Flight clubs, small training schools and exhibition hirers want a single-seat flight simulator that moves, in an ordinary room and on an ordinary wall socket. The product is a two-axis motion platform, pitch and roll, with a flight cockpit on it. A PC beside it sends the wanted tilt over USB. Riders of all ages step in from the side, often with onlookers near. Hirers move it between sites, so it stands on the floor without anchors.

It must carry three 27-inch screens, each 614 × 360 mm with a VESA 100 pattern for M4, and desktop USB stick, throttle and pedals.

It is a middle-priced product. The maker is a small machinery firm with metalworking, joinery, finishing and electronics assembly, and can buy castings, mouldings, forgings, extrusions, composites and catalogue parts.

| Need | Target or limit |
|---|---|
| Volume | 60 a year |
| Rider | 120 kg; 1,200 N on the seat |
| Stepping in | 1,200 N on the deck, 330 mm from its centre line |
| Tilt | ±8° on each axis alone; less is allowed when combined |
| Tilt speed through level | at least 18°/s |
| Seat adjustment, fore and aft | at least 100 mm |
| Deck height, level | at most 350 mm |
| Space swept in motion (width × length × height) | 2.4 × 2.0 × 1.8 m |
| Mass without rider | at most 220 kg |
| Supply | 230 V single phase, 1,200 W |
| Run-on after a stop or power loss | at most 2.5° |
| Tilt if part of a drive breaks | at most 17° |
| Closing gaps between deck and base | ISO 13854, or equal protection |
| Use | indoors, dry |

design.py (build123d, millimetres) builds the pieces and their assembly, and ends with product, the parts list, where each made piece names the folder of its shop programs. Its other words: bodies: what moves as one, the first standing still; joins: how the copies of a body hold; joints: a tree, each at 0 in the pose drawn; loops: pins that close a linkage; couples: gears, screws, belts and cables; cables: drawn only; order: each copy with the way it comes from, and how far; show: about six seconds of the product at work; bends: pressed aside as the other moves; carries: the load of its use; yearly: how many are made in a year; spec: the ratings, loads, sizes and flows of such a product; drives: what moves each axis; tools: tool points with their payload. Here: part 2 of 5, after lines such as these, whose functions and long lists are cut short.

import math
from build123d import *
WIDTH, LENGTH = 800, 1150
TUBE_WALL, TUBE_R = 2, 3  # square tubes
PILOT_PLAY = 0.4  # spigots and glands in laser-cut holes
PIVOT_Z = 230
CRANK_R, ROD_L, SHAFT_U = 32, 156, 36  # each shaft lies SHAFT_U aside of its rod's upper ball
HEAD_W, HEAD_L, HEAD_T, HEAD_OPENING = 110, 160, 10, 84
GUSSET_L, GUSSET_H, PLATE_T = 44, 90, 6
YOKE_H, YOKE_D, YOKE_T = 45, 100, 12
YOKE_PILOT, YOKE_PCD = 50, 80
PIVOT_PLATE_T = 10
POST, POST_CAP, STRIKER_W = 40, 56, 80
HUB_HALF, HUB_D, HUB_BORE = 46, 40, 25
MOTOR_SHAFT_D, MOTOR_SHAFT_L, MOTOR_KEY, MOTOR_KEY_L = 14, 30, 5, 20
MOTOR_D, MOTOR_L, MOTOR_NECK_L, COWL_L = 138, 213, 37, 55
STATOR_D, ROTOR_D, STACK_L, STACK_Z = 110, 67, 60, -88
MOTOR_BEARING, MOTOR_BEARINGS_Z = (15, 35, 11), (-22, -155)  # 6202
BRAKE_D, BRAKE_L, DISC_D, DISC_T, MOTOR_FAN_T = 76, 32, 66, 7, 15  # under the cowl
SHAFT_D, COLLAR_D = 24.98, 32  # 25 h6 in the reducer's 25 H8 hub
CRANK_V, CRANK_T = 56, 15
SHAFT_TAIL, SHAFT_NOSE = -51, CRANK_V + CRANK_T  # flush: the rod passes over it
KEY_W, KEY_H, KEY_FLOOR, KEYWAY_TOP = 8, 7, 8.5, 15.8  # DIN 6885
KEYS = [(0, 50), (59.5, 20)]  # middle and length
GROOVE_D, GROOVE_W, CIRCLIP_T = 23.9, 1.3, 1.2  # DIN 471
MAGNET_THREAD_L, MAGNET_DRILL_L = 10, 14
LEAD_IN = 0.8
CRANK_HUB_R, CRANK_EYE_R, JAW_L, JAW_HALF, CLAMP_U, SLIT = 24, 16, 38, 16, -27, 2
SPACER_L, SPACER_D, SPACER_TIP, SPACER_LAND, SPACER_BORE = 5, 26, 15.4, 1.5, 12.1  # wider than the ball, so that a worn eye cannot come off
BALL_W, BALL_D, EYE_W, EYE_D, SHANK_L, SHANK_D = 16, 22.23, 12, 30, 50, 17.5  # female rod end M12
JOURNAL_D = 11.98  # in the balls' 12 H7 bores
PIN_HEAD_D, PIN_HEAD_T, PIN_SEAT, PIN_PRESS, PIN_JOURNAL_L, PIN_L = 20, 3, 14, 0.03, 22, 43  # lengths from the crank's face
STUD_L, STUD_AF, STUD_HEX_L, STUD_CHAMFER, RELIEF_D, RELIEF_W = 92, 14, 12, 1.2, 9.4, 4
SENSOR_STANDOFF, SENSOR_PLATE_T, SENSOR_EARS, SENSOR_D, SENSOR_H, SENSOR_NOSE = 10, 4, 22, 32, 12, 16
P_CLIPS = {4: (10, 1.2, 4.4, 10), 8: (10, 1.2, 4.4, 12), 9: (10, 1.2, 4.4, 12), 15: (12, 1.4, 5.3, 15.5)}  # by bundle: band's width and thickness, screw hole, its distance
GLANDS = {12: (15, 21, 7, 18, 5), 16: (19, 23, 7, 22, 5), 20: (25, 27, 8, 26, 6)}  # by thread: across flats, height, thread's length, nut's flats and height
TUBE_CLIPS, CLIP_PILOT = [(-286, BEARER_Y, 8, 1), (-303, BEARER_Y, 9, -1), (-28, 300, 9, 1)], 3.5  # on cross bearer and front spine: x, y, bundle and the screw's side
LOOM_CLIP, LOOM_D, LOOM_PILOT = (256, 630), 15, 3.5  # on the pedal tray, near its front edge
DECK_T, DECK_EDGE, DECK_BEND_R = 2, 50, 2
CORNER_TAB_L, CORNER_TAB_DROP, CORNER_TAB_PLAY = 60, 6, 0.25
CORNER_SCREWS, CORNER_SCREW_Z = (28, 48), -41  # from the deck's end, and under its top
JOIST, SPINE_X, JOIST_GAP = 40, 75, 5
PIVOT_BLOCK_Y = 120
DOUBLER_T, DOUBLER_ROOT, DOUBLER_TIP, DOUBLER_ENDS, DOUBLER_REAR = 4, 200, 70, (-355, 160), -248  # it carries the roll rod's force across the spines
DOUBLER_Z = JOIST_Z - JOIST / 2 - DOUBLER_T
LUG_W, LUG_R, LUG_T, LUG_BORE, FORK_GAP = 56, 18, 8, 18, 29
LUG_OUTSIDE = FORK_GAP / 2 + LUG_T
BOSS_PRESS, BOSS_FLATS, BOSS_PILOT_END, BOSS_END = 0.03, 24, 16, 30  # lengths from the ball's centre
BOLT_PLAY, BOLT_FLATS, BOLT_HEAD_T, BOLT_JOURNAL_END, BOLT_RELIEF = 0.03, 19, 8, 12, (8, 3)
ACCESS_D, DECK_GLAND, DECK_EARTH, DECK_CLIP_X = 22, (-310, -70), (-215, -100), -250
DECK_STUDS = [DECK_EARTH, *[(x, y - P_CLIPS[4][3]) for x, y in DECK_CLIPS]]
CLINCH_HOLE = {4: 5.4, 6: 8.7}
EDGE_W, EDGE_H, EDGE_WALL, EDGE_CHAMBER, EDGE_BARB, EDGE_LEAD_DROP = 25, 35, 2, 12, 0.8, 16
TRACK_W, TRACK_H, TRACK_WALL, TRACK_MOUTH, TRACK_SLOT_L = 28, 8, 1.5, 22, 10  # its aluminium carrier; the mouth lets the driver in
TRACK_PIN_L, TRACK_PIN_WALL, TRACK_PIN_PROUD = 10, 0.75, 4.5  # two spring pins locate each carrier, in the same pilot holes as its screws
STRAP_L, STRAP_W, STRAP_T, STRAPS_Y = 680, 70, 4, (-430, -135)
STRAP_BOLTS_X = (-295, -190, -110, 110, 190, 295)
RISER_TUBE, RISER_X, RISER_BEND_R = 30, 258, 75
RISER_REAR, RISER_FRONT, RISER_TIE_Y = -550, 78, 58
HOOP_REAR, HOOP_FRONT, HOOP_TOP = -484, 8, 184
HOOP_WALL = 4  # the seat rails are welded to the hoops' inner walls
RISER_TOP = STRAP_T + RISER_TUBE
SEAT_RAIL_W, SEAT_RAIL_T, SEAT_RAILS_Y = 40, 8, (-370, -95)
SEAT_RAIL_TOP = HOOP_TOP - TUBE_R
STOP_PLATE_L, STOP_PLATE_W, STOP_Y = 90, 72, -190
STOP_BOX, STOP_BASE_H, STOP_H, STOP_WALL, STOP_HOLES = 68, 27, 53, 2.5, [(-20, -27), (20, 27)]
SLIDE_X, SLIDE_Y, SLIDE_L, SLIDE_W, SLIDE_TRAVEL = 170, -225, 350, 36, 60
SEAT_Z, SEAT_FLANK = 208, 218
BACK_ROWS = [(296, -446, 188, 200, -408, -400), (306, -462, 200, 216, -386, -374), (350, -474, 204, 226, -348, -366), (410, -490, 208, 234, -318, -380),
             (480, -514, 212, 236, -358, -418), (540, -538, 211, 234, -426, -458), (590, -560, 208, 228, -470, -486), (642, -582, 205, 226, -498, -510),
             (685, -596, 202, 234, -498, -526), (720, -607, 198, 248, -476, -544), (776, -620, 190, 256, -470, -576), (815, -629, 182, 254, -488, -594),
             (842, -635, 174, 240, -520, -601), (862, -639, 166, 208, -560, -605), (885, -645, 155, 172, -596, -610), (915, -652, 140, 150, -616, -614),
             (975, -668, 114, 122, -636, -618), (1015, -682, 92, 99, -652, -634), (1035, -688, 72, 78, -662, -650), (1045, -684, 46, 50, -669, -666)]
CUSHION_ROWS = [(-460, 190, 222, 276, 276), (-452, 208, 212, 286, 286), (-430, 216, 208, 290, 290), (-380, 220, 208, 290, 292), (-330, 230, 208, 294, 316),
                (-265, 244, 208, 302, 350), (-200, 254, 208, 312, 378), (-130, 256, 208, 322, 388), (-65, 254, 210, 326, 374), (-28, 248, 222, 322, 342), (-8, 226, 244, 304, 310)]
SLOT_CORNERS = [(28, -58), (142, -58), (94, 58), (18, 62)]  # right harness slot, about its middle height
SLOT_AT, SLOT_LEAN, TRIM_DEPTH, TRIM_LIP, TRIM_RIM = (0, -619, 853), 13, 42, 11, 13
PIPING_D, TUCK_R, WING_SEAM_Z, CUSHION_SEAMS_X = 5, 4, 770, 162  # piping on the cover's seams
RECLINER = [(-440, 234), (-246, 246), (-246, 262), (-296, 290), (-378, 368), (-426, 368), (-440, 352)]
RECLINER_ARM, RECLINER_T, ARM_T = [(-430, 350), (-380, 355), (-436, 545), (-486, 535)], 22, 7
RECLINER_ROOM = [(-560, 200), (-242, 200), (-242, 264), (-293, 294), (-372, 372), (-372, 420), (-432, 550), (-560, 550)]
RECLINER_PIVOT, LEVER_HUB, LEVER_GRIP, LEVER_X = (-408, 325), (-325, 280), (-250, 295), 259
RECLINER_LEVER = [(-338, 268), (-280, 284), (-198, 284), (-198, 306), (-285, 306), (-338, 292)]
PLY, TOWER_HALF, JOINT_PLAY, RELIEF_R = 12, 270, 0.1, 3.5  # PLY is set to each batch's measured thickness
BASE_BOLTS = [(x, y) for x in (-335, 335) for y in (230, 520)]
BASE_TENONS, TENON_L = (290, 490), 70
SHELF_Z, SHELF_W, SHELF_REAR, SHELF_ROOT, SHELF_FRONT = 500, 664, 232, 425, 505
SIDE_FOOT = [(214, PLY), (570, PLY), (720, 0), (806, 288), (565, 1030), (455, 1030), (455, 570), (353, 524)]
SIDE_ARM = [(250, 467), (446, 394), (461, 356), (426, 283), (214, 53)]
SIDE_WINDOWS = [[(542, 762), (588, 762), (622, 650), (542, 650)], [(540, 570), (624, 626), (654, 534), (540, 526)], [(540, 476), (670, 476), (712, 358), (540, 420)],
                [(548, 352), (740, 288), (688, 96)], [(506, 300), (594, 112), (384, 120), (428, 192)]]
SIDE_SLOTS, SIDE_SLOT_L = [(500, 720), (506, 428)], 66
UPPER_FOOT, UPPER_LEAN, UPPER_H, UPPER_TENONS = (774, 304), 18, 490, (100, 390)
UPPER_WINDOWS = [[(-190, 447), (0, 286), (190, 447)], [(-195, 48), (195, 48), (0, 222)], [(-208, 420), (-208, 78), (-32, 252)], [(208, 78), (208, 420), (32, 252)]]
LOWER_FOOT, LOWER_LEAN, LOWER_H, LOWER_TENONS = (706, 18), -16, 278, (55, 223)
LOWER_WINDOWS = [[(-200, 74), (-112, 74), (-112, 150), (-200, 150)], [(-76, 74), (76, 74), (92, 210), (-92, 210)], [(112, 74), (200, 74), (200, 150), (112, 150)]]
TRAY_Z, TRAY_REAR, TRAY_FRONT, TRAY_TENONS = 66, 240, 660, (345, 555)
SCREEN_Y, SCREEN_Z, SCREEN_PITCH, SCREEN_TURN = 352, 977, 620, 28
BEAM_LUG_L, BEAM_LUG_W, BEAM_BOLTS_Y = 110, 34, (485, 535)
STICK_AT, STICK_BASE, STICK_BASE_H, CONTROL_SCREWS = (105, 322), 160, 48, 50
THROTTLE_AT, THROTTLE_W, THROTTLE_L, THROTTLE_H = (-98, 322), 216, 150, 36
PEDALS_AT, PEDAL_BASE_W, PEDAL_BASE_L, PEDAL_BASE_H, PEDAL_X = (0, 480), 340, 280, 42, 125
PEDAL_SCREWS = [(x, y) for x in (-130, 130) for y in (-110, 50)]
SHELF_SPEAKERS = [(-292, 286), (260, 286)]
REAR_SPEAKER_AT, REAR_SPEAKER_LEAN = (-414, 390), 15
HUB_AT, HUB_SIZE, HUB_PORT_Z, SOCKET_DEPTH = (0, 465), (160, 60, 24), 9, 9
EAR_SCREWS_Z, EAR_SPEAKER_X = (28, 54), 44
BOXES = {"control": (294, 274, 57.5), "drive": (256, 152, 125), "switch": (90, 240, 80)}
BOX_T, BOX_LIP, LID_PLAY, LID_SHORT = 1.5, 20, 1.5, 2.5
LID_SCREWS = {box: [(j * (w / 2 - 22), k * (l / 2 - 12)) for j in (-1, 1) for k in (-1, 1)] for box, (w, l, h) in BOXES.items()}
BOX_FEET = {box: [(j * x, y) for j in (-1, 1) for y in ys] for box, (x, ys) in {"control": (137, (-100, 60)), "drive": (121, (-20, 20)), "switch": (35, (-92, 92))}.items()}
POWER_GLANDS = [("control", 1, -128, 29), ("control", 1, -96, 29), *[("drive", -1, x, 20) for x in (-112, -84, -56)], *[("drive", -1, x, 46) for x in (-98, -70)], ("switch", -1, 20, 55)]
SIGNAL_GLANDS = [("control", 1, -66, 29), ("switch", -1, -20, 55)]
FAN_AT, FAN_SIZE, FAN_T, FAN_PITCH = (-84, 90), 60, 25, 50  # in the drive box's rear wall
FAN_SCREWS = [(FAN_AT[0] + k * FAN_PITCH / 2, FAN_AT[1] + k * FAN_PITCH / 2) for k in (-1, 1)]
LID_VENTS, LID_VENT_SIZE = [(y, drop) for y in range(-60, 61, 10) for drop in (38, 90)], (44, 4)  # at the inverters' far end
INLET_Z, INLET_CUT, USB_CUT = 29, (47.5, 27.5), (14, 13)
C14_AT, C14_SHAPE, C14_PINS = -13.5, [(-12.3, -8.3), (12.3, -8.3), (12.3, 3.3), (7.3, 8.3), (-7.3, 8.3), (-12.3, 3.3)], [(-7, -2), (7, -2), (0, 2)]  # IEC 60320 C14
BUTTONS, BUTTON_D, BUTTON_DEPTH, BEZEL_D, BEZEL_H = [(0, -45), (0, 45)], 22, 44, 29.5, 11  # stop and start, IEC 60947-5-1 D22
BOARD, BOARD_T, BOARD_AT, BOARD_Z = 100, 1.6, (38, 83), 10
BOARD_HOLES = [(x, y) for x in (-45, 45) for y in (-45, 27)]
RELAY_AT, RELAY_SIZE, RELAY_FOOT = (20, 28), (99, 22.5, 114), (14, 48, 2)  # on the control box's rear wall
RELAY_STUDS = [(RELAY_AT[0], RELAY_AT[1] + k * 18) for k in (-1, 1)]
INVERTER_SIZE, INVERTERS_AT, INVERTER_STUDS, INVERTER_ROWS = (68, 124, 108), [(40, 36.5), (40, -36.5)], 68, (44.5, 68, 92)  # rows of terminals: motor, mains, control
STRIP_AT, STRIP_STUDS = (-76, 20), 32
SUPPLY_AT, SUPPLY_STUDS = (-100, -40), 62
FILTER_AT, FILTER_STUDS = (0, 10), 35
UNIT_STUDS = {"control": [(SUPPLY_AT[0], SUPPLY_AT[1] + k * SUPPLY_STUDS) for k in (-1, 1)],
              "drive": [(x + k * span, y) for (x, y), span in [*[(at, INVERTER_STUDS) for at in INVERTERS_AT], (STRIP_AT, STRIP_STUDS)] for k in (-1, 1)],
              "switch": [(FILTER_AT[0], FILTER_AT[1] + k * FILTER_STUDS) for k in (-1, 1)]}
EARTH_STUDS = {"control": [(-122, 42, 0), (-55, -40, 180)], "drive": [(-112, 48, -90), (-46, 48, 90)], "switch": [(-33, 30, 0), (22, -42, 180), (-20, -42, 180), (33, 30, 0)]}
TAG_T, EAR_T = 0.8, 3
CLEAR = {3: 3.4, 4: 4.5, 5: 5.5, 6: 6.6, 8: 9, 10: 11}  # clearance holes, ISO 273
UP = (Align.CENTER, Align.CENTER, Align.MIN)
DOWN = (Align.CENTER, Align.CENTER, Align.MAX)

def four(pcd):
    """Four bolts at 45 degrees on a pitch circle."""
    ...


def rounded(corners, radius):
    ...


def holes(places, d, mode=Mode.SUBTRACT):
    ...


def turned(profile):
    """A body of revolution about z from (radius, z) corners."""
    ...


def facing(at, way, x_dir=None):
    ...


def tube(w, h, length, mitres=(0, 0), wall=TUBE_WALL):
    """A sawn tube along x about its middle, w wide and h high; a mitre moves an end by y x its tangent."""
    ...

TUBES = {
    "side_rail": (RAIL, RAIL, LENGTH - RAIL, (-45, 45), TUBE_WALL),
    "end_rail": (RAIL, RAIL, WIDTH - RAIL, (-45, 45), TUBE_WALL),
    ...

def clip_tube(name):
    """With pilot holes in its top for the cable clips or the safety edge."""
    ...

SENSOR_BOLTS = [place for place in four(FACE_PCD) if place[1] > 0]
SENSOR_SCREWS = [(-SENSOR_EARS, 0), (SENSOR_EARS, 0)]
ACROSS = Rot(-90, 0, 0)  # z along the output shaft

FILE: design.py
def make_motor_rotor():
    """Shaft, key, cage rotor and fan."""
    journal, tail = MOTOR_BEARING[0] / 2, 5 - MOTOR_L
    front, rear = MOTOR_BEARINGS_Z[0], MOTOR_BEARINGS_Z[1] + MOTOR_BEARING[2]
    with BuildPart() as rotor:
        add(turned([(0, tail), (journal, tail), (journal, rear), (9.5, rear), (9.5, STACK_Z - STACK_L / 2), (ROTOR_D / 2, STACK_Z - STACK_L / 2), (ROTOR_D / 2, STACK_Z + STACK_L / 2),
                    (9.5, STACK_Z + STACK_L / 2), (9.5, front), (journal, front), (journal, 0), (MOTOR_SHAFT_D / 2, 0), (MOTOR_SHAFT_D / 2, MOTOR_SHAFT_L - 0.7), (MOTOR_SHAFT_D / 2 - 0.7, MOTOR_SHAFT_L), (0, MOTOR_SHAFT_L)]))
        with Locations((0, 0, MOTOR_SHAFT_L / 2)):
            Box(MOTOR_KEY, MOTOR_SHAFT_D / 2 + 2, MOTOR_KEY_L, align=(Align.CENTER, Align.MIN, Align.CENTER))
        with Locations((0, 0, tail + MOTOR_FAN_T / 2)):
            Cylinder(14, MOTOR_FAN_T)
            with PolarLocations(30, 7):
                Box(39, 2, MOTOR_FAN_T)
    return rotor.part


def make_brake_body():
    """On the rear shield. Springs press its armature on the disc; its coil lifts it off."""
    # Magnet, springs and armature are one body, drawn lifted
    back, room = COWL_L - MOTOR_L, DISC_T + 0.4
    return turned([(11, back - BRAKE_L), (BRAKE_D / 2, back - BRAKE_L), (BRAKE_D / 2, back), (DISC_D / 2 + 1, back), (DISC_D / 2 + 1, back - room), (11, back - room)])


def make_brake_disc():
    # Its splined hub and key are left out
    face, bore = COWL_L - MOTOR_L - 0.2, MOTOR_BEARING[0] / 2
    return turned([(bore, face - DISC_T), (DISC_D / 2, face - DISC_T), (DISC_D / 2, face), (bore, face)])


# ---------------------------------------------------------------- shafts, cranks, rods and sensors

SHAFT_PROFILE = [(SHAFT_D / 2 - LEAD_IN, SHAFT_TAIL), (SHAFT_D / 2, SHAFT_TAIL + LEAD_IN), (SHAFT_D / 2, HUB_HALF), (COLLAR_D / 2, HUB_HALF), (COLLAR_D / 2, CRANK_V),
                 (SHAFT_D / 2, CRANK_V), (SHAFT_D / 2, SHAFT_NOSE - LEAD_IN), (SHAFT_D / 2 - LEAD_IN, SHAFT_NOSE)]


def make_output_shaft():
    with BuildPart() as shaft:
        add(turned([(0, SHAFT_TAIL), *SHAFT_PROFILE, (0, SHAFT_NOSE)]))
        with BuildSketch(Plane.XY.offset(-HUB_HALF)):
            Circle(COLLAR_D / 2)
            Circle(GROOVE_D / 2, mode=Mode.SUBTRACT)
        extrude(amount=-GROOVE_W, mode=Mode.SUBTRACT)
        with BuildSketch(Plane.YZ.offset(KEY_FLOOR)):
            for middle, length in KEYS:
                with Locations((0, middle)):
                    SlotOverall(length, KEY_W, rotation=90)
        extrude(amount=COLLAR_D, mode=Mode.SUBTRACT)
        with Locations((0, 0, SHAFT_TAIL)):
            Cylinder(3, MAGNET_THREAD_L, align=UP, mode=Mode.SUBTRACT)  # tapped M6 for the sensor's magnet
            Cylinder(2.5, MAGNET_DRILL_L, align=UP, mode=Mode.SUBTRACT)
    return shaft.part


def crank_outline():
    slope = math.asin((CRANK_HUB_R - CRANK_EYE_R) / CRANK_R)
    nx, ny = math.sin(slope), math.cos(slope)
    with BuildSketch(mode=Mode.PRIVATE) as outline:
        Circle(CRANK_HUB_R)
        with Locations((CRANK_R, 0)):
            Circle(CRANK_EYE_R)
        Polygon((CRANK_HUB_R * nx, -CRANK_HUB_R * ny), (CRANK_R + CRANK_EYE_R * nx, -CRANK_EYE_R * ny), (CRANK_R + CRANK_EYE_R * nx, CRANK_EYE_R * ny), (CRANK_HUB_R * nx, CRANK_HUB_R * ny), align=None)
        RectangleRounded(JAW_L, 2 * JAW_HALF, 3, align=(Align.MAX, Align.CENTER))
    return outline.sketch


def make_crank():
    with BuildPart() as crank:
        with BuildSketch():
            add(crank_outline())
            Circle(HUB_BORE / 2, mode=Mode.SUBTRACT)  # 25 H7
            Rectangle(KEYWAY_TOP, KEY_W, align=(Align.MIN, Align.CENTER), mode=Mode.SUBTRACT)
            Rectangle(JAW_L, SLIT, align=(Align.MAX, Align.CENTER), mode=Mode.SUBTRACT)
            holes([(CRANK_R, 0)], PIN_SEAT)  # H7
        extrude(amount=CRANK_T / 2, both=True)
        with Locations(*[facing((0, 0, k * CRANK_T / 2), (0, 0, -k)) for k in (-1, 1)]):
            Cone(HUB_BORE / 2 + LEAD_IN, HUB_BORE / 2, LEAD_IN, align=UP, mode=Mode.SUBTRACT)
        with Locations((CRANK_R, 0, PIN_HEAD_T - CRANK_T / 2)):
            Cylinder(PIN_HEAD_D / 2 + 0.5, PIN_HEAD_T, align=DOWN, mode=Mode.SUBTRACT)  # the pin's head lies flush
            Cone(PIN_SEAT / 2 + LEAD_IN, PIN_SEAT / 2, LEAD_IN, align=UP, mode=Mode.SUBTRACT)
        with Locations(facing((CLAMP_U, 0, 0), (0, 1, 0))):
            Cylinder(CLEAR[8] / 2, 2 * JAW_HALF, mode=Mode.SUBTRACT)  # the clamp screw goes in from either side
    return crank.part


PIN_PROFILE = [(JOURNAL_D / 2 - STUD_CHAMFER, PIN_L), (JOURNAL_D / 2, PIN_L - STUD_CHAMFER), (JOURNAL_D / 2, -0.5), ((PIN_SEAT + PIN_PRESS) / 2, -3),
               ((PIN_SEAT + PIN_PRESS) / 2, PIN_HEAD_T - CRANK_T), (PIN_HEAD_D / 2, PIN_HEAD_T - CRANK_T), (PIN_HEAD_D / 2, -CRANK_T)]


def make_crank_pin():
    """Origin on the crank's face. It is pressed in from behind; the ball sits on its plain journal, and the M12 thread begins beyond."""
    return turned([(0, PIN_L), *PIN_PROFILE, (0, -CRANK_T)])


def make_cone_spacer():
    return turned([(SPACER_BORE / 2, 0), (SPACER_D / 2, 0), (SPACER_D / 2, SPACER_LAND), (SPACER_TIP / 2, SPACER_L), (SPACER_BORE / 2, SPACER_L)])


def make_rod_stud():
    """A turnbuckle stud from hexagon bar: M12 right-hand above, left-hand below."""
    neck, end = STUD_HEX_L / 2 + RELIEF_W, STUD_L / 2
    half = [(RELIEF_D / 2, 0), (RELIEF_D / 2, neck), (6, neck), (6, end - STUD_CHAMFER), (6 - STUD_CHAMFER, end), (0, end)]
    with BuildPart() as stud:
        add(turned([(r, -z) for r, z in half[:0:-1]] + half[1:]))
        with BuildSketch():
            RegularPolygon(STUD_AF / 2, 6, major_radius=False)
        extrude(amount=STUD_HEX_L / 2, both=True)
    return stud.part


def make_rod_end():
    with BuildPart() as body:
        with Locations(ACROSS):
            Cylinder(EYE_D / 2, EYE_W)
        fillet(body.edges().filter_by(GeomType.CIRCLE), 1.8)
        with Locations((0, 0, -SHANK_L)):
            Cylinder(SHANK_D / 2, SHANK_L - 13, align=UP)
        with BuildSketch(Plane.XY.offset(-SHANK_L)):
            RegularPolygon(19 / 2, 6, major_radius=False)
        extrude(amount=6.5)
        with Locations((0, 0, -SHANK_L)):
            Cylinder(6, 22, align=UP, mode=Mode.SUBTRACT)  # tapped M12
        with Locations(*[Pos(0, k * EYE_W / 2, 0) * ACROSS for k in (-1, 1)]):
            Cylinder(12.3, 1.2, mode=Mode.SUBTRACT)
        with Locations(ACROSS):
            Sphere(BALL_D / 2 + 0.03, mode=Mode.SUBTRACT)
    return body.part


def make_rod_ball():
    with BuildPart() as ball:
        with Locations(ACROSS):
            Sphere(BALL_D / 2)
            Cylinder(6, BALL_D, mode=Mode.SUBTRACT)
        Box(2 * BALL_D, BALL_W, 2 * BALL_D, mode=Mode.INTERSECT)
    return ball.part


def make_key(length):
    with BuildPart() as key:
        with BuildSketch():
            SlotOverall(length, KEY_W)
        extrude(amount=KEY_H)
        chamfer(key.edges().group_by(Axis.Z)[0] + key.edges().group_by(Axis.Z)[-1], 0.3)
    return key.part


def make_shaft_circlip():
    inner = GROOVE_D / 2
    with BuildPart() as ring:
        with BuildSketch():
            with Locations((0, 0.6)):
                Circle(inner + 2.4)
            with Locations((0, -inner / 2)):
                Rectangle(12.2, inner, align=(Align.CENTER, Align.MAX))  # lugs
            Circle(inner + 4.4, mode=Mode.INTERSECT)
            Circle(inner, mode=Mode.SUBTRACT)
            Rectangle(4.2, 2 * inner, align=(Align.CENTER, Align.MAX), mode=Mode.SUBTRACT)
            holes([(-4.1, -13.7), (4.1, -13.7)], 2)
        extrude(amount=CIRCLIP_T)
    return ring.part


def make_sensor_plate():
    x, y = SENSOR_BOLTS[1]
    with BuildPart() as plate:
        with BuildSketch():
            add(rounded([(-x - 13, y + 13), (-x, -18), (x, -18), (x + 13, y + 13)], 8))
            Circle((SENSOR_NOSE + PILOT_PLAY) / 2, mode=Mode.SUBTRACT)  # centres the sensor
            holes(SENSOR_BOLTS, CLEAR[8])
            holes(SENSOR_SCREWS, 4)  # tapped M4
        extrude(amount=SENSOR_PLATE_T / 2, both=True)
    return plate.part


def make_sensor_spacer():
    return turned([(4.2, 0), (7, 0), (7, SENSOR_STANDOFF), (4.2, SENSOR_STANDOFF)])


def make_angle_sensor():
    with BuildPart() as sensor:
        with BuildSketch():
            SlotCenterToCenter(2 * SENSOR_EARS, 11)
            holes(SENSOR_SCREWS, CLEAR[4])
        extrude(amount=4)
        Cylinder(SENSOR_D / 2, SENSOR_H, align=UP)
        Cylinder(SENSOR_NOSE / 2, 2, align=DOWN)
    return sensor.part


def make_sensor_magnet():
    with BuildPart() as magnet:
        with BuildSketch():
            RegularPolygon(5, 6, major_radius=False)
        extrude(amount=3)
        Cylinder(3, 8, align=DOWN)
    return magnet.part


# ---------------------------------------------------------------- electrical boxes

BOARD_POSTS = [(BOARD_AT[0] + x, BOARD_AT[1] + y) for x, y in BOARD_HOLES]


def channel(width, depth, lip, t):
    """The section of a bent channel, open toward +y, with inside radii of one thickness."""
    with BuildSketch(mode=Mode.PRIVATE) as section:
        height = depth if lip else 2 * depth
        with Locations((0, height / 2)):
            RectangleRounded(width, height, 2 * t)
            RectangleRounded(width - 2 * t, height - 2 * t, t, mode=Mode.SUBTRACT)
        with Locations((0, depth - 2 * t * bool(lip))):
            Rectangle(width - 2 * lip if lip else 2 * width, 2 * depth, align=(Align.CENTER, Align.MIN), mode=Mode.SUBTRACT)
    return section.sketch


def box_ports(box, wall):
    """The openings of the front (1) or rear wall, by x and height."""
    with BuildSketch(mode=Mode.PRIVATE) as ports:
        for glands, d in ((POWER_GLANDS, 16), (SIGNAL_GLANDS, 20)):
            for x, z in [gland[2:] for gland in glands if gland[:2] == (box, wall)]:
                holes([(x, z)], d + PILOT_PLAY, Mode.ADD)
        if (box, wall) == ("control", 1):
            with Locations((BOARD_AT[0], BOARD_Z + BOARD_T + USB_CUT[1] / 2 - 1)):
                RectangleRounded(*USB_CUT, 1)  # USB type B
        if (box, wall) == ("control", -1):
            holes(RELAY_STUDS, 4, Mode.ADD)
        if (box, wall) == ("drive", -1):
            holes(FAN_SCREWS, CLEAR[4], Mode.ADD)
            for x, length in ((-21, 34), (-14, 46), (-7, 52), (0, 54), (7, 52), (14, 46), (21, 34)):
                with Locations((FAN_AT[0] + x, FAN_AT[1])):
                    SlotOverall(length, 5, rotation=90)  # air inlet
        if (box, wall) == ("switch", 1):
            with Locations((0, INLET_Z)):
                RectangleRounded(*INLET_CUT, 1)  # IEC C14 inlet with switch and fuse
    return ports.sketch


BOX_WALLS = {"control": (1, -1), "drive": (-1,), "switch": (1, -1)}  # those with openings


def box_floor_holes(box):
    with BuildSketch(mode=Mode.PRIVATE) as pattern:
        holes(BOX_FEET[box], CLEAR[5], Mode.ADD)
        holes(UNIT_STUDS[box] + [stud[:2] for stud in EARTH_STUDS[box]], 4, Mode.ADD)
        if box == "control":
            holes(BOARD_POSTS, 4.2, Mode.ADD)
    return pattern.sketch


def box_base(box):
    width, length, height = BOXES[box]
    with BuildPart() as base:
        with BuildSketch(Plane.YZ):
            add(channel(length, height, BOX_LIP, BOX_T))
        extrude(amount=width / 2, both=True)
        with BuildSketch():
            add(box_floor_holes(box))
        extrude(amount=BOX_T, mode=Mode.SUBTRACT)
        for wall in BOX_WALLS[box]:
            with BuildSketch(Plane.XZ.offset(-wall * length / 2)):
                add(box_ports(box, wall))
            extrude(amount=wall * BOX_T, mode=Mode.SUBTRACT)
        with BuildSketch(Plane.XY.offset(height)):
            holes(LID_SCREWS[box], CLINCH_HOLE[4], Mode.ADD)
        extrude(amount=-BOX_T, mode=Mode.SUBTRACT)
    return base.part


def lid_size(box):
    width, length, height = BOXES[box]
    return width + 2 * (BOX_T + LID_PLAY), length, height - LID_SHORT


def lid_holes(box):
    x, y, _ = EARTH_STUDS[box][-1]
    with BuildSketch(mode=Mode.PRIVATE) as pattern:
        holes(LID_SCREWS[box], CLEAR[4], Mode.ADD)
        holes([(-x, y)], 4, Mode.ADD)  # its earth stud, over the floor's
        if box == "switch":
            holes(BUTTONS, BUTTON_D + 0.3, Mode.ADD)
    return pattern.sketch


def box_lid(box):
    """Open side up."""
    width, length, skirt = lid_size(box)
    with BuildPart() as lid:
        with BuildSketch(Plane.XZ):
            add(channel(width, skirt, 0, BOX_T))
        extrude(amount=length / 2, both=True)
        with BuildSketch():
            add(lid_holes(box))
        extrude(amount=BOX_T, mode=Mode.SUBTRACT)
        if box == "drive":
            with BuildSketch(Plane.YZ.offset(-width / 2)), Locations(*LID_VENTS):
                SlotOverall(*LID_VENT_SIZE, rotation=90)  # air outlet
            extrude(amount=BOX_T, mode=Mode.SUBTRACT)
    return lid.part


def make_box_base():
    return box_base("control")


def make_box_lid():
    return box_lid("control")


def make_drive_base():
    return box_base("drive")


def make_drive_lid():
    return box_lid("drive")


def make_switch_base():
    return box_base("switch")


def make_switch_lid():
    return box_lid("switch")


def make_controller_board():
    with BuildPart() as board:
        with BuildSketch():
            Rectangle(BOARD, BOARD)
            holes(BOARD_HOLES, 3.2)
        extrude(amount=BOARD_T)
    return board.part


def footed(width, studs):
    """The foot of a unit that stands on two M4 studs."""
    with BuildPart() as foot:
        with BuildSketch():
            RectangleRounded(width, 2 * studs + 12, 4)
            holes([(0, -studs), (0, studs)], CLEAR[4])
        extrude(amount=EAR_T)
    return foot.part


def make_inverter():
    """On its back, the terminals toward +y."""
    width, length, height = INVERTER_SIZE
    with BuildPart() as unit:
        add(footed(width, INVERTER_STUDS))
        Box(width, length, height, align=UP)
        with Locations((0, 0, 5)), GridLocations(8, 1, 8, 1):
            Box(5, length, 28, align=UP, mode=Mode.SUBTRACT)  # air ways of the heat sink
        with Locations(*[(0, length / 2, z) for z in INVERTER_ROWS]):
            Box(width - 16, 8, 12, mode=Mode.SUBTRACT)  # U, V, W, PE; L, N, PE; A, B, 0 V, enable, STO 1, STO 2
    return unit.part


def make_terminal_strip():
    with BuildPart() as strip:
        add(footed(20, STRIP_STUDS))
        Box(20, 52, 22, align=UP)
        with Locations((0, 0, 22)), GridLocations(10, 5, 2, 10):
            Cylinder(1.5, 2, mode=Mode.SUBTRACT)
    return strip.part


def make_safety_relay():
    """It stands on z = 0; its terminals lie at both ends of x."""
    with BuildPart() as relay:
        with BuildSketch():
            RectangleRounded(*RELAY_FOOT[:2], 3)
            holes([(0, z - RELAY_AT[1]) for x, z in RELAY_STUDS], CLEAR[4])
        extrude(amount=RELAY_FOOT[2])
        Box(*RELAY_SIZE, align=UP)
    return relay.part


def make_power_supply():
    with BuildPart() as unit:
        add(footed(52, SUPPLY_STUDS))
        Box(52, 87, 33.5, align=UP)
        Box(30, 109, 18, align=UP)  # terminals at both ends
    return unit.part


def make_button_body():
    """Origin on the lid's top. The barrel holds the contacts."""
    return turned([(0, -BUTTON_DEPTH), (BUTTON_D / 2 - 1, -BUTTON_DEPTH), (BUTTON_D / 2 - 1, -15), (BUTTON_D / 2, -14), (BUTTON_D / 2, 0), (BEZEL_D / 2, 0), (BEZEL_D / 2, BEZEL_H), (9.05, BEZEL_H), (9.05, 3), (0, 3)])


def make_button_nut():
    return hexagon(26, 6, BUTTON_D)


def make_start_cap():
    return turned([(0, 6), (9, 6), (9, BEZEL_H), (0, BEZEL_H)])


def make_mains_filter():
    with BuildPart() as unit:
        add(footed(20, FILTER_STUDS))
        Box(44, 50, 29, align=UP)
        with Locations((0, 0, 20)), GridLocations(24, 1, 2, 1):
            Box(6.3, 66, 0.8)  # tabs; they stand in insulators, and are drawn as one body with the case
    return unit.part


def make_mains_inlet():
    """The switch lies at +y."""
    long, wide = INLET_CUT
    with BuildPart() as inlet:
        with BuildSketch():
            RectangleRounded(31, 51.5, 2)
        extrude(amount=3)
        with BuildSketch():
            RectangleRounded(wide - 0.4, long - 0.4, 2.3)
        extrude(amount=-24)
        with BuildSketch(Plane.XY.offset(3)):
            with Locations((0, C14_AT)):
                Polygon(*C14_SHAPE, align=None)
        extrude(amount=-16.5, mode=Mode.SUBTRACT)
        with Locations(*[(x, C14_AT + y, -14) for x, y in C14_PINS]):
            Box(2, 4, 15.5, align=UP)  # pins
        with Locations(*[(x, C14_AT + y, -24) for x, y in C14_PINS], *[(x, y, -24) for x in (-4, 4) for y in (10.5, 17.5)]):
            Box(0.8, 4.8, 16)  # tabs
        with Locations(Location((0, 14, 2), (0, 9, 0))):
            Box(17.6, 12.6, 6)  # rocker
        with Locations((0, 0.3, 3)):
            Box(24, 8, 2, mode=Mode.SUBTRACT)  # fuse drawer
        for k in (-1, 1):
            with BuildSketch(Plane.XZ):
                Polygon((k * (wide / 2 - 0.5), -BOX_T - 0.1), (k * (wide / 2 + 0.7), -BOX_T - 0.1), (k * (wide / 2 - 0.5), -BOX_T - 7), align=None)
            extrude(amount=4, both=True)  # snaps
    return inlet.part


def make_mains_plug():
    """The cord's C13 connector."""
    with BuildPart() as plug:
        with BuildSketch(Plane.XY.offset(3)):
            Polygon(*C14_SHAPE, align=None)
            with Locations(*C14_PINS):
                Rectangle(2, 4, mode=Mode.SUBTRACT)
        extrude(amount=-16)
        with BuildSketch(Plane.XY.offset(3)):
            RectangleRounded(30, 20, 4)
        extrude(amount=34)
        with Locations((0, 0, 37)):
            Cone(8, 5, 22, align=UP)  # strain relief
    return plug.part


def make_fan_frame():
    with BuildPart() as frame:
        with BuildSketch():
            RectangleRounded(FAN_SIZE, FAN_SIZE, 4)
            Circle(FAN_SIZE / 2 - 1.3, mode=Mode.SUBTRACT)
            with GridLocations(FAN_PITCH, FAN_PITCH, 2, 2):
                Circle(CLEAR[4] / 2, mode=Mode.SUBTRACT)
        extrude(amount=FAN_T)
        Cylinder(15, 3, align=UP)
        with PolarLocations(22, 4):
            Box(15, 3, 3, align=UP)
    return frame.part


def make_fan_rotor():
    with BuildPart() as rotor:
        with Locations((0, 0, 3)):
            Cylinder(15, FAN_T - 5, align=UP)
        with Locations((0, 0, FAN_T / 2 + 0.5)), PolarLocations(20, 7):
            Box(14, 18, 1, rotation=(50, 0, 0))
    return rotor.part


def make_cable_gland(d, cable, ways=((0, 0),)):
    flats, height, length = GLANDS[d][:3]
    with BuildPart() as gland:  # body, seal and dome nut as one, closed on the cable
        add(hexagon(flats, 0.64 * height))
        add(turned([(0, -length), (d / 2, -length), (d / 2, 1), (0.47 * flats, 1), (0.47 * flats, 0.78 * height), (0.32 * flats, height), (0, height)]))
        with Locations(*ways):
            Cylinder(cable / 2, 3 * height, mode=Mode.SUBTRACT)
    return gland.part


def make_gland_nut(d):
    return hexagon(*GLANDS[d][3:], d)


def make_p_clip(d):
    """Closed on its cable, which runs along y."""
    width, t, hole, reach = P_CLIPS[d]
    with BuildPart() as clip:
        with BuildSketch(Plane.XZ):
            Rectangle(reach + width / 2, 2 * t, align=(Align.MIN, Align.MIN))
            with Locations((0, d / 2 + t)):
                Circle(d / 2 + t)
                Circle(d / 2, mode=Mode.SUBTRACT)
        extrude(amount=width / 2, both=True)
        fillet(clip.edges().filter_by(Axis.Z).group_by(Axis.X)[-1], 0.4 * width)
        with Locations((reach, 0)):
            Cylinder(hole / 2, 4 * t, mode=Mode.SUBTRACT)
    return clip.part


def make_earth_tag():
    with BuildPart() as tag:
        with BuildSketch():
            Circle(4.5)
            Rectangle(4, 18, align=(Align.CENTER, Align.MIN))
            Circle(2.15, mode=Mode.SUBTRACT)
        extrude(amount=TAG_T)
        with Locations((0, 8, 0)):
            Box(5, 10, 5, align=(Align.CENTER, Align.MIN, Align.MIN))  # crimp barrel
    return tag.part


# ---------------------------------------------------------------- deck

STRAP_BOLTS = [(x, y) for y in STRAPS_Y for x in STRAP_BOLTS_X]
DECK_BEND = DECK_BEND_R + DECK_T
TAB_X = WIDTH / 2 - DECK_T - CORNER_TAB_PLAY  # outer face of the corner tabs


def deck_holes():
    with BuildSketch(mode=Mode.PRIVATE) as pattern:
        holes(STRAP_BOLTS + BASE_BOLTS, CLINCH_HOLE[6], Mode.ADD)
        holes(four(YOKE_PCD), ACCESS_D, Mode.ADD)  # the driver reaches the pivot's screws
        holes([DECK_GLAND], 12 + PILOT_PLAY, Mode.ADD)  # the stop button's lead
        holes(DECK_STUDS, 4, Mode.ADD)  # the earth strap and the leads' clips
    return pattern.sketch


def make_deck_tray():
    """Top at z = 0. The end flanges carry tabs that fold inside the side flanges."""
    with BuildPart() as tray:
        with BuildSketch(Plane.XZ):
            add(channel(WIDTH, DECK_EDGE, 0, DECK_T), rotation=180)
        extrude(amount=LENGTH / 2 - DECK_BEND, both=True)
        with BuildSketch(Plane.YZ):
            add(channel(LENGTH, DECK_EDGE, 0, DECK_T), rotation=180)
        extrude(amount=TAB_X - DECK_BEND, both=True)
        with BuildSketch(Plane.XY.offset(-DECK_EDGE)):
            for k in (0, 180):
                with Locations(Rot(0, 0, k) * Pos(0, -LENGTH / 2)):
                    add(channel(2 * TAB_X, CORNER_TAB_L, 0, DECK_T))
        extrude(amount=DECK_EDGE - CORNER_TAB_DROP)
        with BuildSketch(Plane.YZ):
            holes([(k * (LENGTH / 2 - y), CORNER_SCREW_Z) for k in (-1, 1) for y in CORNER_SCREWS], CLEAR[5], Mode.ADD)
        extrude(amount=WIDTH, both=True, mode=Mode.SUBTRACT)
        with BuildSketch():
            add(deck_holes())
        extrude(amount=-DECK_T, mode=Mode.SUBTRACT)
    return tray.part


def make_deck_spine():
    return clip_tube("deck_spine")


def make_deck_outrigger():
    return clip_tube("deck_outrigger")


def make_deck_block():
    return tube(*TUBES["deck_block"])


def make_edge_block():
    return clip_tube("edge_block")

def make_edge_carrier(length, screws, pins):
    """Along x, its back on z = 0 and its mouth below."""
    with BuildPart() as carrier:
        with BuildSketch(Plane.YZ), Locations((0, -TRACK_H / 2)):
            Rectangle(TRACK_W, TRACK_H)
            Rectangle(TRACK_W - 2 * TRACK_WALL, TRACK_H - 2 * TRACK_WALL, mode=Mode.SUBTRACT)
            Rectangle(TRACK_MOUTH, TRACK_H, align=(Align.CENTER, Align.MAX), mode=Mode.SUBTRACT)
        extrude(amount=length / 2, both=True)
        with BuildSketch():
            with Locations(*[(x, 0) for x in screws]):
                SlotOverall(TRACK_SLOT_L, CLEAR[4])
            holes([(pins[0], 0)], CLIP_PILOT + PILOT_PLAY, Mode.ADD)
            with Locations((pins[1], 0)):
                SlotOverall(TRACK_SLOT_L, CLIP_PILOT + PILOT_PLAY)
        extrude(amount=-TRACK_WALL, mode=Mode.SUBTRACT)
    return carrier.part


def make_carrier_pin():
    with BuildPart() as pin:
        Cylinder(CLIP_PILOT / 2, TRACK_PIN_L, align=UP)
        chamfer(pin.edges().filter_by(GeomType.CIRCLE), TRACK_PIN_WALL / 2)
        Cylinder(CLIP_PILOT / 2 - TRACK_PIN_WALL, TRACK_PIN_L, align=UP, mode=Mode.SUBTRACT)
        Box(0.4, CLIP_PILOT, TRACK_PIN_L, align=(Align.CENTER, Align.MAX, Align.MIN), mode=Mode.SUBTRACT)
    return pin.part


def make_safety_edge(length):
    """In its carrier's frame: a hollow profile with two barbed feet, and the switching chamber in its nose."""
    # The end caps are one body with it, and the chamber's two contact strips are left out
    nose, foot, catch = EDGE_W / 2 - TRACK_H - EDGE_H, TRACK_MOUTH / 2 - 0.2, TRACK_WALL - TRACK_H + 0.2
    with BuildPart() as edge:
        with BuildSketch(Plane.YZ), Locations((0, nose)):
            Circle(EDGE_W / 2)
            Rectangle(EDGE_W, EDGE_H - EDGE_W / 2, align=(Align.CENTER, Align.MIN))
        extrude(amount=length / 2, both=True)
        with BuildSketch(Plane.YZ), Locations((0, nose)):
            Circle(EDGE_W / 2 - EDGE_WALL)
            Rectangle(EDGE_W - 2 * EDGE_WALL, EDGE_H - EDGE_W / 2 - EDGE_WALL, align=(Align.CENTER, Align.MIN))
            with Locations((0, (EDGE_CHAMBER - EDGE_W) / 2)):
                Circle(EDGE_CHAMBER / 2, mode=Mode.SUBTRACT)
                Circle(EDGE_CHAMBER / 2 - EDGE_WALL - 0.5)
        extrude(amount=length / 2 - EDGE_WALL, both=True, mode=Mode.SUBTRACT)
        with BuildSketch(Plane.YZ):
            Polygon((foot - EDGE_WALL, -TRACK_H), (foot, -TRACK_H), (foot, catch), (TRACK_MOUTH / 2 + EDGE_BARB, catch), (foot - 1, catch + 3.5), (foot - EDGE_WALL, catch + 3.5), align=None)
            mirror(about=Plane.YZ)
        extrude(amount=length / 2, both=True)
    return edge.part


def make_deck_plate():
    with BuildPart() as plate:
        with BuildSketch() as outline:
            Rectangle(2 * SPINE_X - JOIST, 2 * PIVOT_BLOCK_Y - JOIST)
            chamfer(outline.vertices(), 8)  # clears the welds of the blocks
            Circle((YOKE_PILOT + PILOT_PLAY) / 2, mode=Mode.SUBTRACT)
            holes(four(YOKE_PCD), CLEAR[10])
        extrude(amount=PIVOT_PLATE_T)
    return plate.part


def make_deck_doubler():
    side, (left, right), root, tip = SPINE_X + JOIST / 2, DOUBLER_ENDS, DOUBLER_ROOT / 2, DOUBLER_TIP / 2
    wing = lambda x, end: [(x, DOUBLER_REAR), (x, -root), (end, -tip), (end, tip), (x, root), (x, PIVOT_BLOCK_Y + JOIST / 2)]
    with BuildPart() as doubler:
        with BuildSketch():
            add(rounded(wing(side, right) + wing(-side, left)[::-1], 15))
            Circle(YOKE_D / 2 + 4, mode=Mode.SUBTRACT)
            with Locations((-290, 0), (-140, 0), (125, 0), *[Pos(k * SPINE_X, y) * Rot(0, 0, 90) for k in (-1, 1) for y in (-60, 60)]):
                SlotOverall(40, 14, mode=Mode.SUBTRACT)  # slot welds
        extrude(amount=DOUBLER_T)
    return doubler.part


def make_striker_plate():
    with BuildPart() as plate:
        with BuildSketch():
            Rectangle(2 * SPINE_X - JOIST, STRIKER_W)
        extrude(amount=HEAD_T)
    return plate.part


def make_rod_lug():
    drop = DOUBLER_Z - PIVOT_Z
    with BuildPart() as lug:
        with BuildSketch() as outline:
            Polygon((-LUG_R, -LUG_R), (LUG_R, -LUG_R), (LUG_W / 2, drop), (-LUG_W / 2, drop), align=None)
            fillet(outline.vertices().group_by(Axis.Y)[0], LUG_R - 2)
            Circle(LUG_BORE / 2, mode=Mode.SUBTRACT)  # H7, reamed in line after welding
        extrude(amount=LUG_T)
        chamfer(lug.edges().filter_by(GeomType.CIRCLE).group_by(Axis.Z)[-1].sort_by(SortBy.RADIUS)[0], 0.5)
    return lug.part


# The upper ball is clamped between the cones of boss and bolt; the bolt's shoulder floats in its lug, so the fork's width doesn't matter.
# Both have their origin in the ball's centre
BOSS_PROFILE = [(SPACER_TIP / 2, BALL_W / 2), (LUG_BORE / 2 - 0.3, BALL_W / 2 + 2), ((LUG_BORE + BOSS_PRESS) / 2, FORK_GAP / 2 - 2), ((LUG_BORE + BOSS_PRESS) / 2, LUG_OUTSIDE)]
BOLT_HEAD_Z = LUG_OUTSIDE + 1.5
BOLT_PROFILE = [(4, -BOSS_END), (5, 1 - BOSS_END), (5, -BOLT_JOURNAL_END), (JOURNAL_D / 2, 1 - BOLT_JOURNAL_END), (JOURNAL_D / 2, BALL_W / 2), (SPACER_TIP / 2, BALL_W / 2),
                ((LUG_BORE - BOLT_PLAY) / 2, BALL_W / 2 + 2.5), ((LUG_BORE - BOLT_PLAY) / 2, BOLT_HEAD_Z)]
BOLT_GROOVES = [(BOLT_RELIEF[0], -BOLT_JOURNAL_END, BOLT_RELIEF[1]), (JOURNAL_D - 0.6, BALL_W / 2, 2)]  # diameter, upper flank and width: thread relief, and undercut for the ball


def make_rod_boss():
    """Pressed into the far lug from outside: a 12 H7 pilot for the bolt's journal, then tapped M10. A spanner on its hexagon takes the bolt's torque."""
    with BuildPart() as boss:
        add(turned([*BOSS_PROFILE, (5, LUG_OUTSIDE), (5, BOSS_PILOT_END), (6, BOSS_PILOT_END), (6, BALL_W / 2)]))
        with BuildSketch(Plane.XY.offset(LUG_OUTSIDE)):
            RegularPolygon(BOSS_FLATS / 2, 6, major_radius=False)
            Circle(5, mode=Mode.SUBTRACT)
        extrude(amount=BOSS_END - LUG_OUTSIDE)
    return boss.part


def make_rod_bolt():
    with BuildPart() as bolt:
        add(turned([(0, -BOSS_END), *BOLT_PROFILE, (0, BOLT_HEAD_Z)]))
        for d, z, width in BOLT_GROOVES:
            with BuildSketch(Plane.XY.offset(z)):
                Circle(LUG_BORE / 2)
                Circle(d / 2, mode=Mode.SUBTRACT)
            extrude(amount=-width, mode=Mode.SUBTRACT)
        with BuildSketch(Plane.XY.offset(BOLT_HEAD_Z)):
            RegularPolygon(BOLT_FLATS / 2, 6, major_radius=False)
        extrude(amount=BOLT_HEAD_T)
    return bolt.part


def make_hole_plug():
    shank = ACCESS_D / 2 - 0.05
    with BuildPart() as plug:
        add(turned([(0, 1.5), (12, 1.5), (13.25, 1), (13.25, 0), (shank, 0), (shank, -DECK_T), (shank + 0.45, -DECK_T - 1), (shank - 0.5, -9), (shank - 1.25, -9), (shank - 1.25, 0), (0, 0)]))
        with Locations((0, 0, -0.8)), PolarLocations(shank, 6):
            Box(10, 2, 9, align=DOWN, mode=Mode.SUBTRACT)
    return plug.part


# ---------------------------------------------------------------- seat riser

# Span and legs of the two U-bends, on the centre line, and their walls
U_BENDS = {"riser_frame": (2 * RISER_X, RISER_FRONT - RISER_REAR, TUBE_WALL), "riser_hoop": (HOOP_FRONT - HOOP_REAR, HOOP_TOP - RISER_TUBE / 2 - RISER_TOP, HOOP_WALL)}


def u_bend(span, legs, wall):
    """A square tube bent to a U: its back along x, its legs toward +y."""
    with BuildPart() as bent:
        with BuildLine() as path:
            FilletPolyline((-span / 2, legs), (-span / 2, 0), (span / 2, 0), (span / 2, legs), radius=RISER_BEND_R)
        with BuildSketch(Plane((-span / 2, legs, 0), (1, 0, 0), (0, -1, 0))):
            RectangleRounded(RISER_TUBE, RISER_TUBE, TUBE_R)
            if TUBE_R > wall:
                RectangleRounded(RISER_TUBE - 2 * wall, RISER_TUBE - 2 * wall, TUBE_R - wall, mode=Mode.SUBTRACT)
            else:
                Rectangle(RISER_TUBE - 2 * wall, RISER_TUBE - 2 * wall, mode=Mode.SUBTRACT)
        sweep(path=path.line)
    return bent.part


def make_riser_frame():
    return u_bend(*U_BENDS["riser_frame"])


def make_riser_hoop():
    return u_bend(*U_BENDS["riser_hoop"])


def make_riser_tie():
    return tube(*TUBES["riser_tie"])


def make_riser_strap():
    with BuildPart() as strap:
        with BuildSketch():
            RectangleRounded(STRAP_L, STRAP_W, 15)
            holes([(x, 0) for x in STRAP_BOLTS_X], CLEAR[6] + 0.4)
        extrude(amount=STRAP_T)
    return strap.part


def make_seat_rail():
    with BuildPart() as rail:
        with BuildSketch():
            Rectangle(2 * RISER_X - RISER_TUBE, SEAT_RAIL_W)
            holes([(-SLIDE_X, 0), (SLIDE_X, 0)], CLEAR[8])  # seat slides, M8
        extrude(amount=SEAT_RAIL_T)
    return rail.part


def make_stop_plate():
    with BuildPart() as plate:
        with BuildSketch():
            with Locations(((STOP_PLATE_L - STOP_PLATE_W) / 2, 0)):
                RectangleRounded(STOP_PLATE_L, STOP_PLATE_W, 5)
            holes(STOP_HOLES, 4)  # tapped M4
        extrude(amount=PLATE_T)
    return plate.part


def make_tube_plug(side, head):
    with BuildPart() as plug:
        with BuildSketch():
            RectangleRounded(side, side, TUBE_R)
        extrude(amount=head)
        fillet(plug.edges().group_by(Axis.Z)[-1], 1.6)
        bore = side - 2 * TUBE_WALL
        Box(bore - 2.4, bore - 2.4, 13, align=DOWN)
        with BuildSketch(*[Plane.XY.offset(-2.8 * k) for k in range(1, 5)]):
            RectangleRounded(bore, bore, 2)
        extrude(amount=0.9)  # ribs, as squeezed by the tube
        Box(bore - 5.6, bore - 5.6, 13, align=DOWN, mode=Mode.SUBTRACT)
    return plug.part


def make_stop_base():
    with BuildPart() as base:
        with BuildSketch():
            RectangleRounded(STOP_BOX, STOP_BOX, 5)
        extrude(amount=STOP_BASE_H)
        offset(amount=-STOP_WALL, openings=base.faces().sort_by(Axis.Z)[-1])
        with GridLocations(40, 54, 2, 2):
            Cylinder(CLEAR[4] / 2, 4 * STOP_WALL, mode=Mode.SUBTRACT)
        with Locations(facing((0, STOP_BOX / 2 - STOP_WALL, STOP_BASE_H / 2), (0, 1, 0))):
            Cylinder(8, 22, align=UP)  # cable gland M12
            Cylinder(2.2, 22, align=UP, mode=Mode.SUBTRACT)
    return base.part


def make_stop_lid():
    with BuildPart() as lid:
        with BuildSketch(Plane.XY.offset(STOP_BASE_H)):
            RectangleRounded(STOP_BOX, STOP_BOX, 5)
        extrude(amount=STOP_H - STOP_BASE_H)
        offset(amount=-STOP_WALL, openings=lid.faces().sort_by(Axis.Z)[0])
        with Locations((0, 0, STOP_H)):
            Cylinder(BEZEL_D / 2, BEZEL_H, align=UP)  # collar
            Box(30, 30, 44, align=DOWN)  # contact block
            with Locations((0, 0, BEZEL_H)):
                Cylinder(9.05, 8, align=DOWN, mode=Mode.SUBTRACT)
            with GridLocations(STOP_BOX - 13, STOP_BOX - 13, 2, 2):
                Cylinder(3, 3, mode=Mode.SUBTRACT)  # sunk lid screws
    return lid.part


def make_stop_head():
    """Origin on the lid's top."""
    with BuildPart() as head:
        with Locations((0, 0, 20)):
            Cylinder(20, 19, align=UP)
            fillet(head.edges().group_by(Axis.Z)[-1], 9)
            Cylinder(9, 11, align=DOWN)
    return head.part


# ---------------------------------------------------------------- seat

def even(rows, count):
    """Rows at even steps, on curves that pass through the given ones and never overshoot them."""
    steps = [math.hypot(b[0] - a[0], max(abs(v - u) for u, v in zip(a[1:], b[1:]))) for a, b in zip(rows, rows[1:])]
    rates = [[(v - u) / h for u, v in zip(a, b)] for a, b, h in zip(rows, rows[1:], steps)]
    slopes = [rates[0], *([2 * p * q / (p + q) if p * q > 0 else 0 for p, q in zip(a, b)] for a, b in zip(rates, rates[1:])), rates[-1]]
    out = []
    for i in range(count):
        s, k = i * sum(steps) / (count - 1), 0
        while k < len(steps) - 1 and s > steps[k]:
            s, k = s - steps[k], k + 1
        t, h = s / steps[k], steps[k]
        out.append([(1 + 2 * t) * (1 - t) ** 2 * a + t * (1 - t) ** 2 * h * p + t * t * (3 - 2 * t) * b + t * t * (t - 1) * h * q for a, b, p, q in zip(rows[k], rows[k + 1], slopes[k], slopes[k + 1])])
    return out


def rounded_off(half):
    """Points of a curve, symmetric about x = 0, that rounds off the given corners."""
    corners = [Vector(p) for p in half] + [Vector(-p[0], p[1], p[2]) for p in half[::-1]]
    points = [corners[0]]
    for a, b, c in zip(corners, corners[1:], corners[2:]):
        points += [(a + b) / 2, (a + b * 6 + c) / 8]
    return points + [(corners[-2] + corners[-1]) / 2, corners[-1]]


def sewn(panels, normal, closed=True):
    """The edges of upholstered panels that follow each other anticlockwise about normal, with a cord of piping in each seam."""
    short = lambda end, near: end + (near - end).normalized() * min(PIPING_D / 2, (near - end).length / 2)
    panels = [[short(p[0], p[1]) if closed or k else p[0], *p[1:-1], short(p[-1], p[-2]) if closed or k < len(panels) - 1 else p[-1]] for k, p in enumerate(panels)]
    edges = []
    for p, following in zip(panels, panels[1:] + [panels[0] if closed else None]):
        edges.append(Edge.make_spline(p, [p[1] - p[0], p[-1] - p[-2]], parameters=list(range(len(p))), scale=False))
        if following:
            a, b = p[-1], following[0]
            edges.append(Edge.make_three_point_arc(a, (a + b) / 2 + (b - a).cross(Vector(normal)) * 0.45, b))
    return edges


def side_and_middle(points):
    """A padded face as three panels, which meet on the edges of its wings or bolsters."""
    crest = 7
    return [points[:crest + 1], points[crest:-crest], points[-crest - 1:]]


def back_panels(z, rear, half, tip_x, tip_y, front):
    seam = rear + 0.06 * half
    cover = [(half, seam, z), (half - 0.02 * half, rear + 0.025 * half, z), (0.7 * half, rear, z), (0.25 * half, rear, z)]
    padding = [(half, seam, z), (1.06 * half, seam + 1, z), (tip_x + 4, (seam + tip_y) / 2, z), (tip_x + 4, tip_y + 4, z), (0.82 * tip_x, tip_y + 4, z), (0.6 * half, front, z), (0.2 * half, front, z)]
    return [*side_and_middle(rounded_off(padding)), rounded_off(cover)[::-1]]


def cushion_section(y, half, under, sit, bolster):
    padding = rounded_off([(half - 22, y, under), (half, y, under + 2), (half + 2, y, (under + bolster) / 2), (half, y, bolster + 2), (0.8 * half, y, bolster + 2), (0.58 * half, y, sit), (0.2 * half, y, sit)])
    return Wire([*sewn(side_and_middle(padding), (0, -1, 0), closed=False), Edge.make_line(padding[-1], padding[0])])


SLOTS = [Pos(SLOT_AT) * Rot(90 + SLOT_LEAN, 0, 0) * Rot(0, turn, 0) for turn in (0, 180)]


def make_slot_trim():
    with BuildPart() as trim:
        with BuildSketch() as outline:
            add(rounded(SLOT_CORNERS, 21))
        extrude(amount=TRIM_DEPTH / 2, both=True)
        fillet(trim.edges().group_by(Axis.Z)[0] + trim.edges().group_by(Axis.Z)[-1], 3)
        for z, rim in ((-TRIM_DEPTH / 2, TRIM_LIP), (0, TRIM_RIM), (TRIM_DEPTH / 2, TRIM_LIP)):
            with BuildSketch(Plane.XY.offset(z)):
                add(outline.sketch)
                offset(amount=-rim)
        loft(ruled=True, mode=Mode.SUBTRACT)  # the slot flares to both sides
    return trim.part


def recliner_room():
    with BuildPart() as room:
        with BuildSketch(Plane.YZ.offset(SEAT_FLANK), Plane.YZ.offset(-SEAT_FLANK - 100)):
            Polygon(*RECLINER_ROOM, align=None)
        extrude(amount=100)
    return room.part


def make_seat_back():
    # Frame, springs, foam and cover of the bought seat are one body, here and in the cushion
    rows = even(BACK_ROWS, 40)
    wing = back_panels(*min(rows, key=lambda row: abs(row[0] - WING_SEAM_Z)))[0]
    tucks = [[Vector(side * p.X, p.Y, p.Z) for p in (wing[2], wing[4])] for side in (-1, 1)]
    with BuildPart() as back:
        add(Solid.make_loft([Wire(sewn(back_panels(*row), (0, 0, 1))) for row in rows]))
        for a, b in tucks:
            with Locations(facing(tuple(a), tuple(b - a))):
                Cylinder(TUCK_R, (b - a).length, align=UP, mode=Mode.SUBTRACT)  # the tuck across a shoulder wing
        for place in SLOTS:
            with BuildSketch(Plane(place)):
                add(rounded(SLOT_CORNERS, 21))
            extrude(amount=3 * TRIM_DEPTH, both=True, mode=Mode.SUBTRACT)
        add(recliner_room(), mode=Mode.SUBTRACT)
    return back.part


def make_seat_cushion():
    rear, half, under, top, _ = CUSHION_ROWS[0]
    with BuildPart() as cushion:
        add(Solid.make_loft([cushion_section(*row) for row in even(CUSHION_ROWS, 28)]))
        with Locations(facing((0, rear, top - PIPING_D), (1, 0, 0))):
            Cylinder(PIPING_D / 2, 2 * half - 20)  # piping along the rear edge
        with Locations(*[(side * CUSHION_SEAMS_X, rear, under + 3) for side in (-1, 1)]):
            Cylinder(PIPING_D / 2, top - under - 13, align=UP, mode=Mode.SUBTRACT)  # seams of the rear corners
        add(recliner_room(), mode=Mode.SUBTRACT)
    return cushion.part


def ear_place(side):
    """Where a rear speaker's bracket lies on the recliner's arm."""
    return Pos(side * (SEAT_FLANK + ARM_T), *REAR_SPEAKER_AT) * Rot(REAR_SPEAKER_LEAN, 0, 0) * Rot(0, 0, 90 - 90 * side)


def recliner(lever):
    with BuildPart() as hinge:
        with BuildSketch(Plane.YZ.offset(SEAT_FLANK)):
            add(rounded(RECLINER, 8))
        extrude(amount=RECLINER_T)
        fillet(hinge.edges().group_by(Axis.X)[-1], 6)
        with BuildSketch(Plane.YZ.offset(SEAT_FLANK)):
            add(rounded(RECLINER_ARM, 6))
        extrude(amount=ARM_T)
        with Locations(facing((SEAT_FLANK + RECLINER_T, *RECLINER_PIVOT), (1, 0, 0))):
            Cone(24, 20, 5, align=UP)  # cap of the pivot
        with Locations(*[ear_place(1) * facing((0, 0, z), (1, 0, 0)) for z in EAR_SCREWS_Z]):
            Cylinder(2.5, 2 * ARM_T, mode=Mode.SUBTRACT)  # tapped M5
        if lever:
            with Locations(facing((LEVER_X, *LEVER_HUB), (-1, 0, 0))):
                Cylinder(9, LEVER_X - SEAT_FLANK, align=UP)
            with BuildSketch(Plane.YZ.offset(LEVER_X)):
                add(rounded(RECLINER_LEVER, 7))
            extrude(amount=10)
            with Locations((LEVER_X + 10, *LEVER_GRIP)):
                Box(3, 50, 12, mode=Mode.SUBTRACT)  # finger recess
    return hinge.part


def make_right_recliner():
    return recliner(True)


def make_left_recliner():
    with BuildPart() as hinge:
        add(mirror(recliner(False), Plane.YZ, mode=Mode.PRIVATE))
    return hinge.part


SLIDE_STUDS = [y - SLIDE_Y for y in SEAT_RAILS_Y]


def make_slide_rail():
    with BuildPart() as rail:
        with BuildSketch(Plane.XZ):
            Rectangle(SLIDE_W, 16, align=(Align.CENTER, Align.MIN))
            with Locations((0, 2)):
                Rectangle(SLIDE_W - 4, 12, align=(Align.CENTER, Align.MIN), mode=Mode.SUBTRACT)
                Rectangle(SLIDE_W - 16, 20, align=(Align.CENTER, Align.MIN), mode=Mode.SUBTRACT)
        extrude(amount=SLIDE_L / 2, both=True)
        with Locations(*[(0, y, 0) for y in SLIDE_STUDS]):
            Cylinder(4, 25, align=DOWN)  # studs M8
        Box(8, 10, 7, align=UP)  # end stop
    return rail.part


def make_slide_runner():
    top = SEAT_Z - SEAT_RAIL_TOP
    with BuildPart() as runner:
        with BuildSketch(Plane.XZ):
            with Locations((0, 2.05)):
                Rectangle(SLIDE_W - 4.2, 11.85, align=(Align.CENTER, Align.MIN))
                Rectangle(SLIDE_W - 16.4, top - 2.05, align=(Align.CENTER, Align.MIN))
            with Locations((0, 5)):
                Rectangle(SLIDE_W - 21, top - 8, align=(Align.CENTER, Align.MIN), mode=Mode.SUBTRACT)
        extrude(amount=SLIDE_L / 2, both=True)
        Box(10, 2 * SLIDE_TRAVEL + 10, 8, align=UP, mode=Mode.SUBTRACT)  # the end stop's slot
    return runner.part


def make_release_bar():
    x = SLIDE_X - (SLIDE_W - 16.4) / 2
    with BuildPart() as bar:
        with BuildLine() as path:
            FilletPolyline((-x, 0), (35 - x, 0), (35 - x, 190), (x - 35, 190), (x - 35, 0), (x, 0), radius=20)
        with BuildSketch(Plane.YZ.offset(-x)):
            Circle(4)
        sweep(path=path.line)
    return bar.part


# ---------------------------------------------------------------- tower

def mortise(length=TENON_L, rotation=0):
    SlotCenterToCenter(length, PLY + 2 * JOINT_PLAY, rotation=rotation, mode=Mode.SUBTRACT)


def tenon():
    """A tenon toward +x from the shoulder at x = 0, with a relief at each root for the cutter."""
    Rectangle(PLY, TENON_L, align=(Align.MIN, Align.CENTER))
    holes([(0, k * (TENON_L / 2 + RELIEF_R)) for k in (-1, 1)], 2 * RELIEF_R)


def make_tower_side():
    """x is the rider's forward, y up."""
    low, high = SHELF_Z, SHELF_Z + PLY + 2 * JOINT_PLAY
    with BuildPart() as side:
        with BuildSketch() as outline:
            Polygon(*SIDE_FOOT, (SIDE_FOOT[-1][0], low), (SIDE_ARM[0][0], low), *SIDE_ARM, align=None)
            soft = [*SIDE_FOOT[1:7], *SIDE_ARM]
            fillet([outline.vertices().sort_by_distance(corner)[0] for corner in soft], 14)
            with Locations((SHELF_ROOT - 100, (low + high) / 2)):
                mortise(200)  # the shelf slides in
            for window in SIDE_WINDOWS:
                add(rounded(window, 14), mode=Mode.SUBTRACT)
            with Locations(*SIDE_SLOTS):
                mortise(SIDE_SLOT_L, 90)
            for foot, lean, places in ((UPPER_FOOT, UPPER_LEAN, UPPER_TENONS), (LOWER_FOOT, LOWER_LEAN, LOWER_TENONS)):
                with Locations(*[Pos(foot) * Rot(0, 0, 90 + lean) * Pos(along, 0) for along in places]):
                    mortise()
            with Locations(*[(y, TRAY_Z + PLY / 2) for y in TRAY_TENONS]):
                mortise()
            with Locations(*[Pos(y, PLY) * Rot(0, 0, -90) for y in BASE_TENONS]):
                tenon()
            holes([(y, SCREEN_Z) for y in BEAM_BOLTS_Y], CLEAR[8])
        extrude(amount=PLY)
    return side.part


def cross_panel(length, tenons, windows=(), drilled=()):
    """A panel between the sides, from y = 0 to length."""
    with BuildPart() as board:
        with BuildSketch():
            Rectangle(2 * TOWER_HALF, length, align=(Align.CENTER, Align.MIN))
            with Locations(*[Pos(k * TOWER_HALF, y) * Rot(0, 0, 90 - 90 * k) for k in (-1, 1) for y in tenons]):
                tenon()
            for window in windows:
                add(rounded(window, 16), mode=Mode.SUBTRACT)
            for places, d in drilled:
                holes(places, d)
        extrude(amount=PLY / 2, both=True)
    return board.part


PEDAL_BOLTS = [(PEDALS_AT[0] + x, PEDALS_AT[1] + y) for x, y in PEDAL_SCREWS]
LOOM_SCREW = (LOOM_CLIP[0] - P_CLIPS[LOOM_D][3], LOOM_CLIP[1])
SHELF_SCREWS = [(x + k * CONTROL_SCREWS, y) for x, y in (STICK_AT, THROTTLE_AT, HUB_AT) for k in (-1, 1)] + SHELF_SPEAKERS


def make_upper_panel():
    return cross_panel(UPPER_H, UPPER_TENONS, UPPER_WINDOWS)


def make_lower_panel():
    return cross_panel(LOWER_H, LOWER_TENONS, LOWER_WINDOWS)
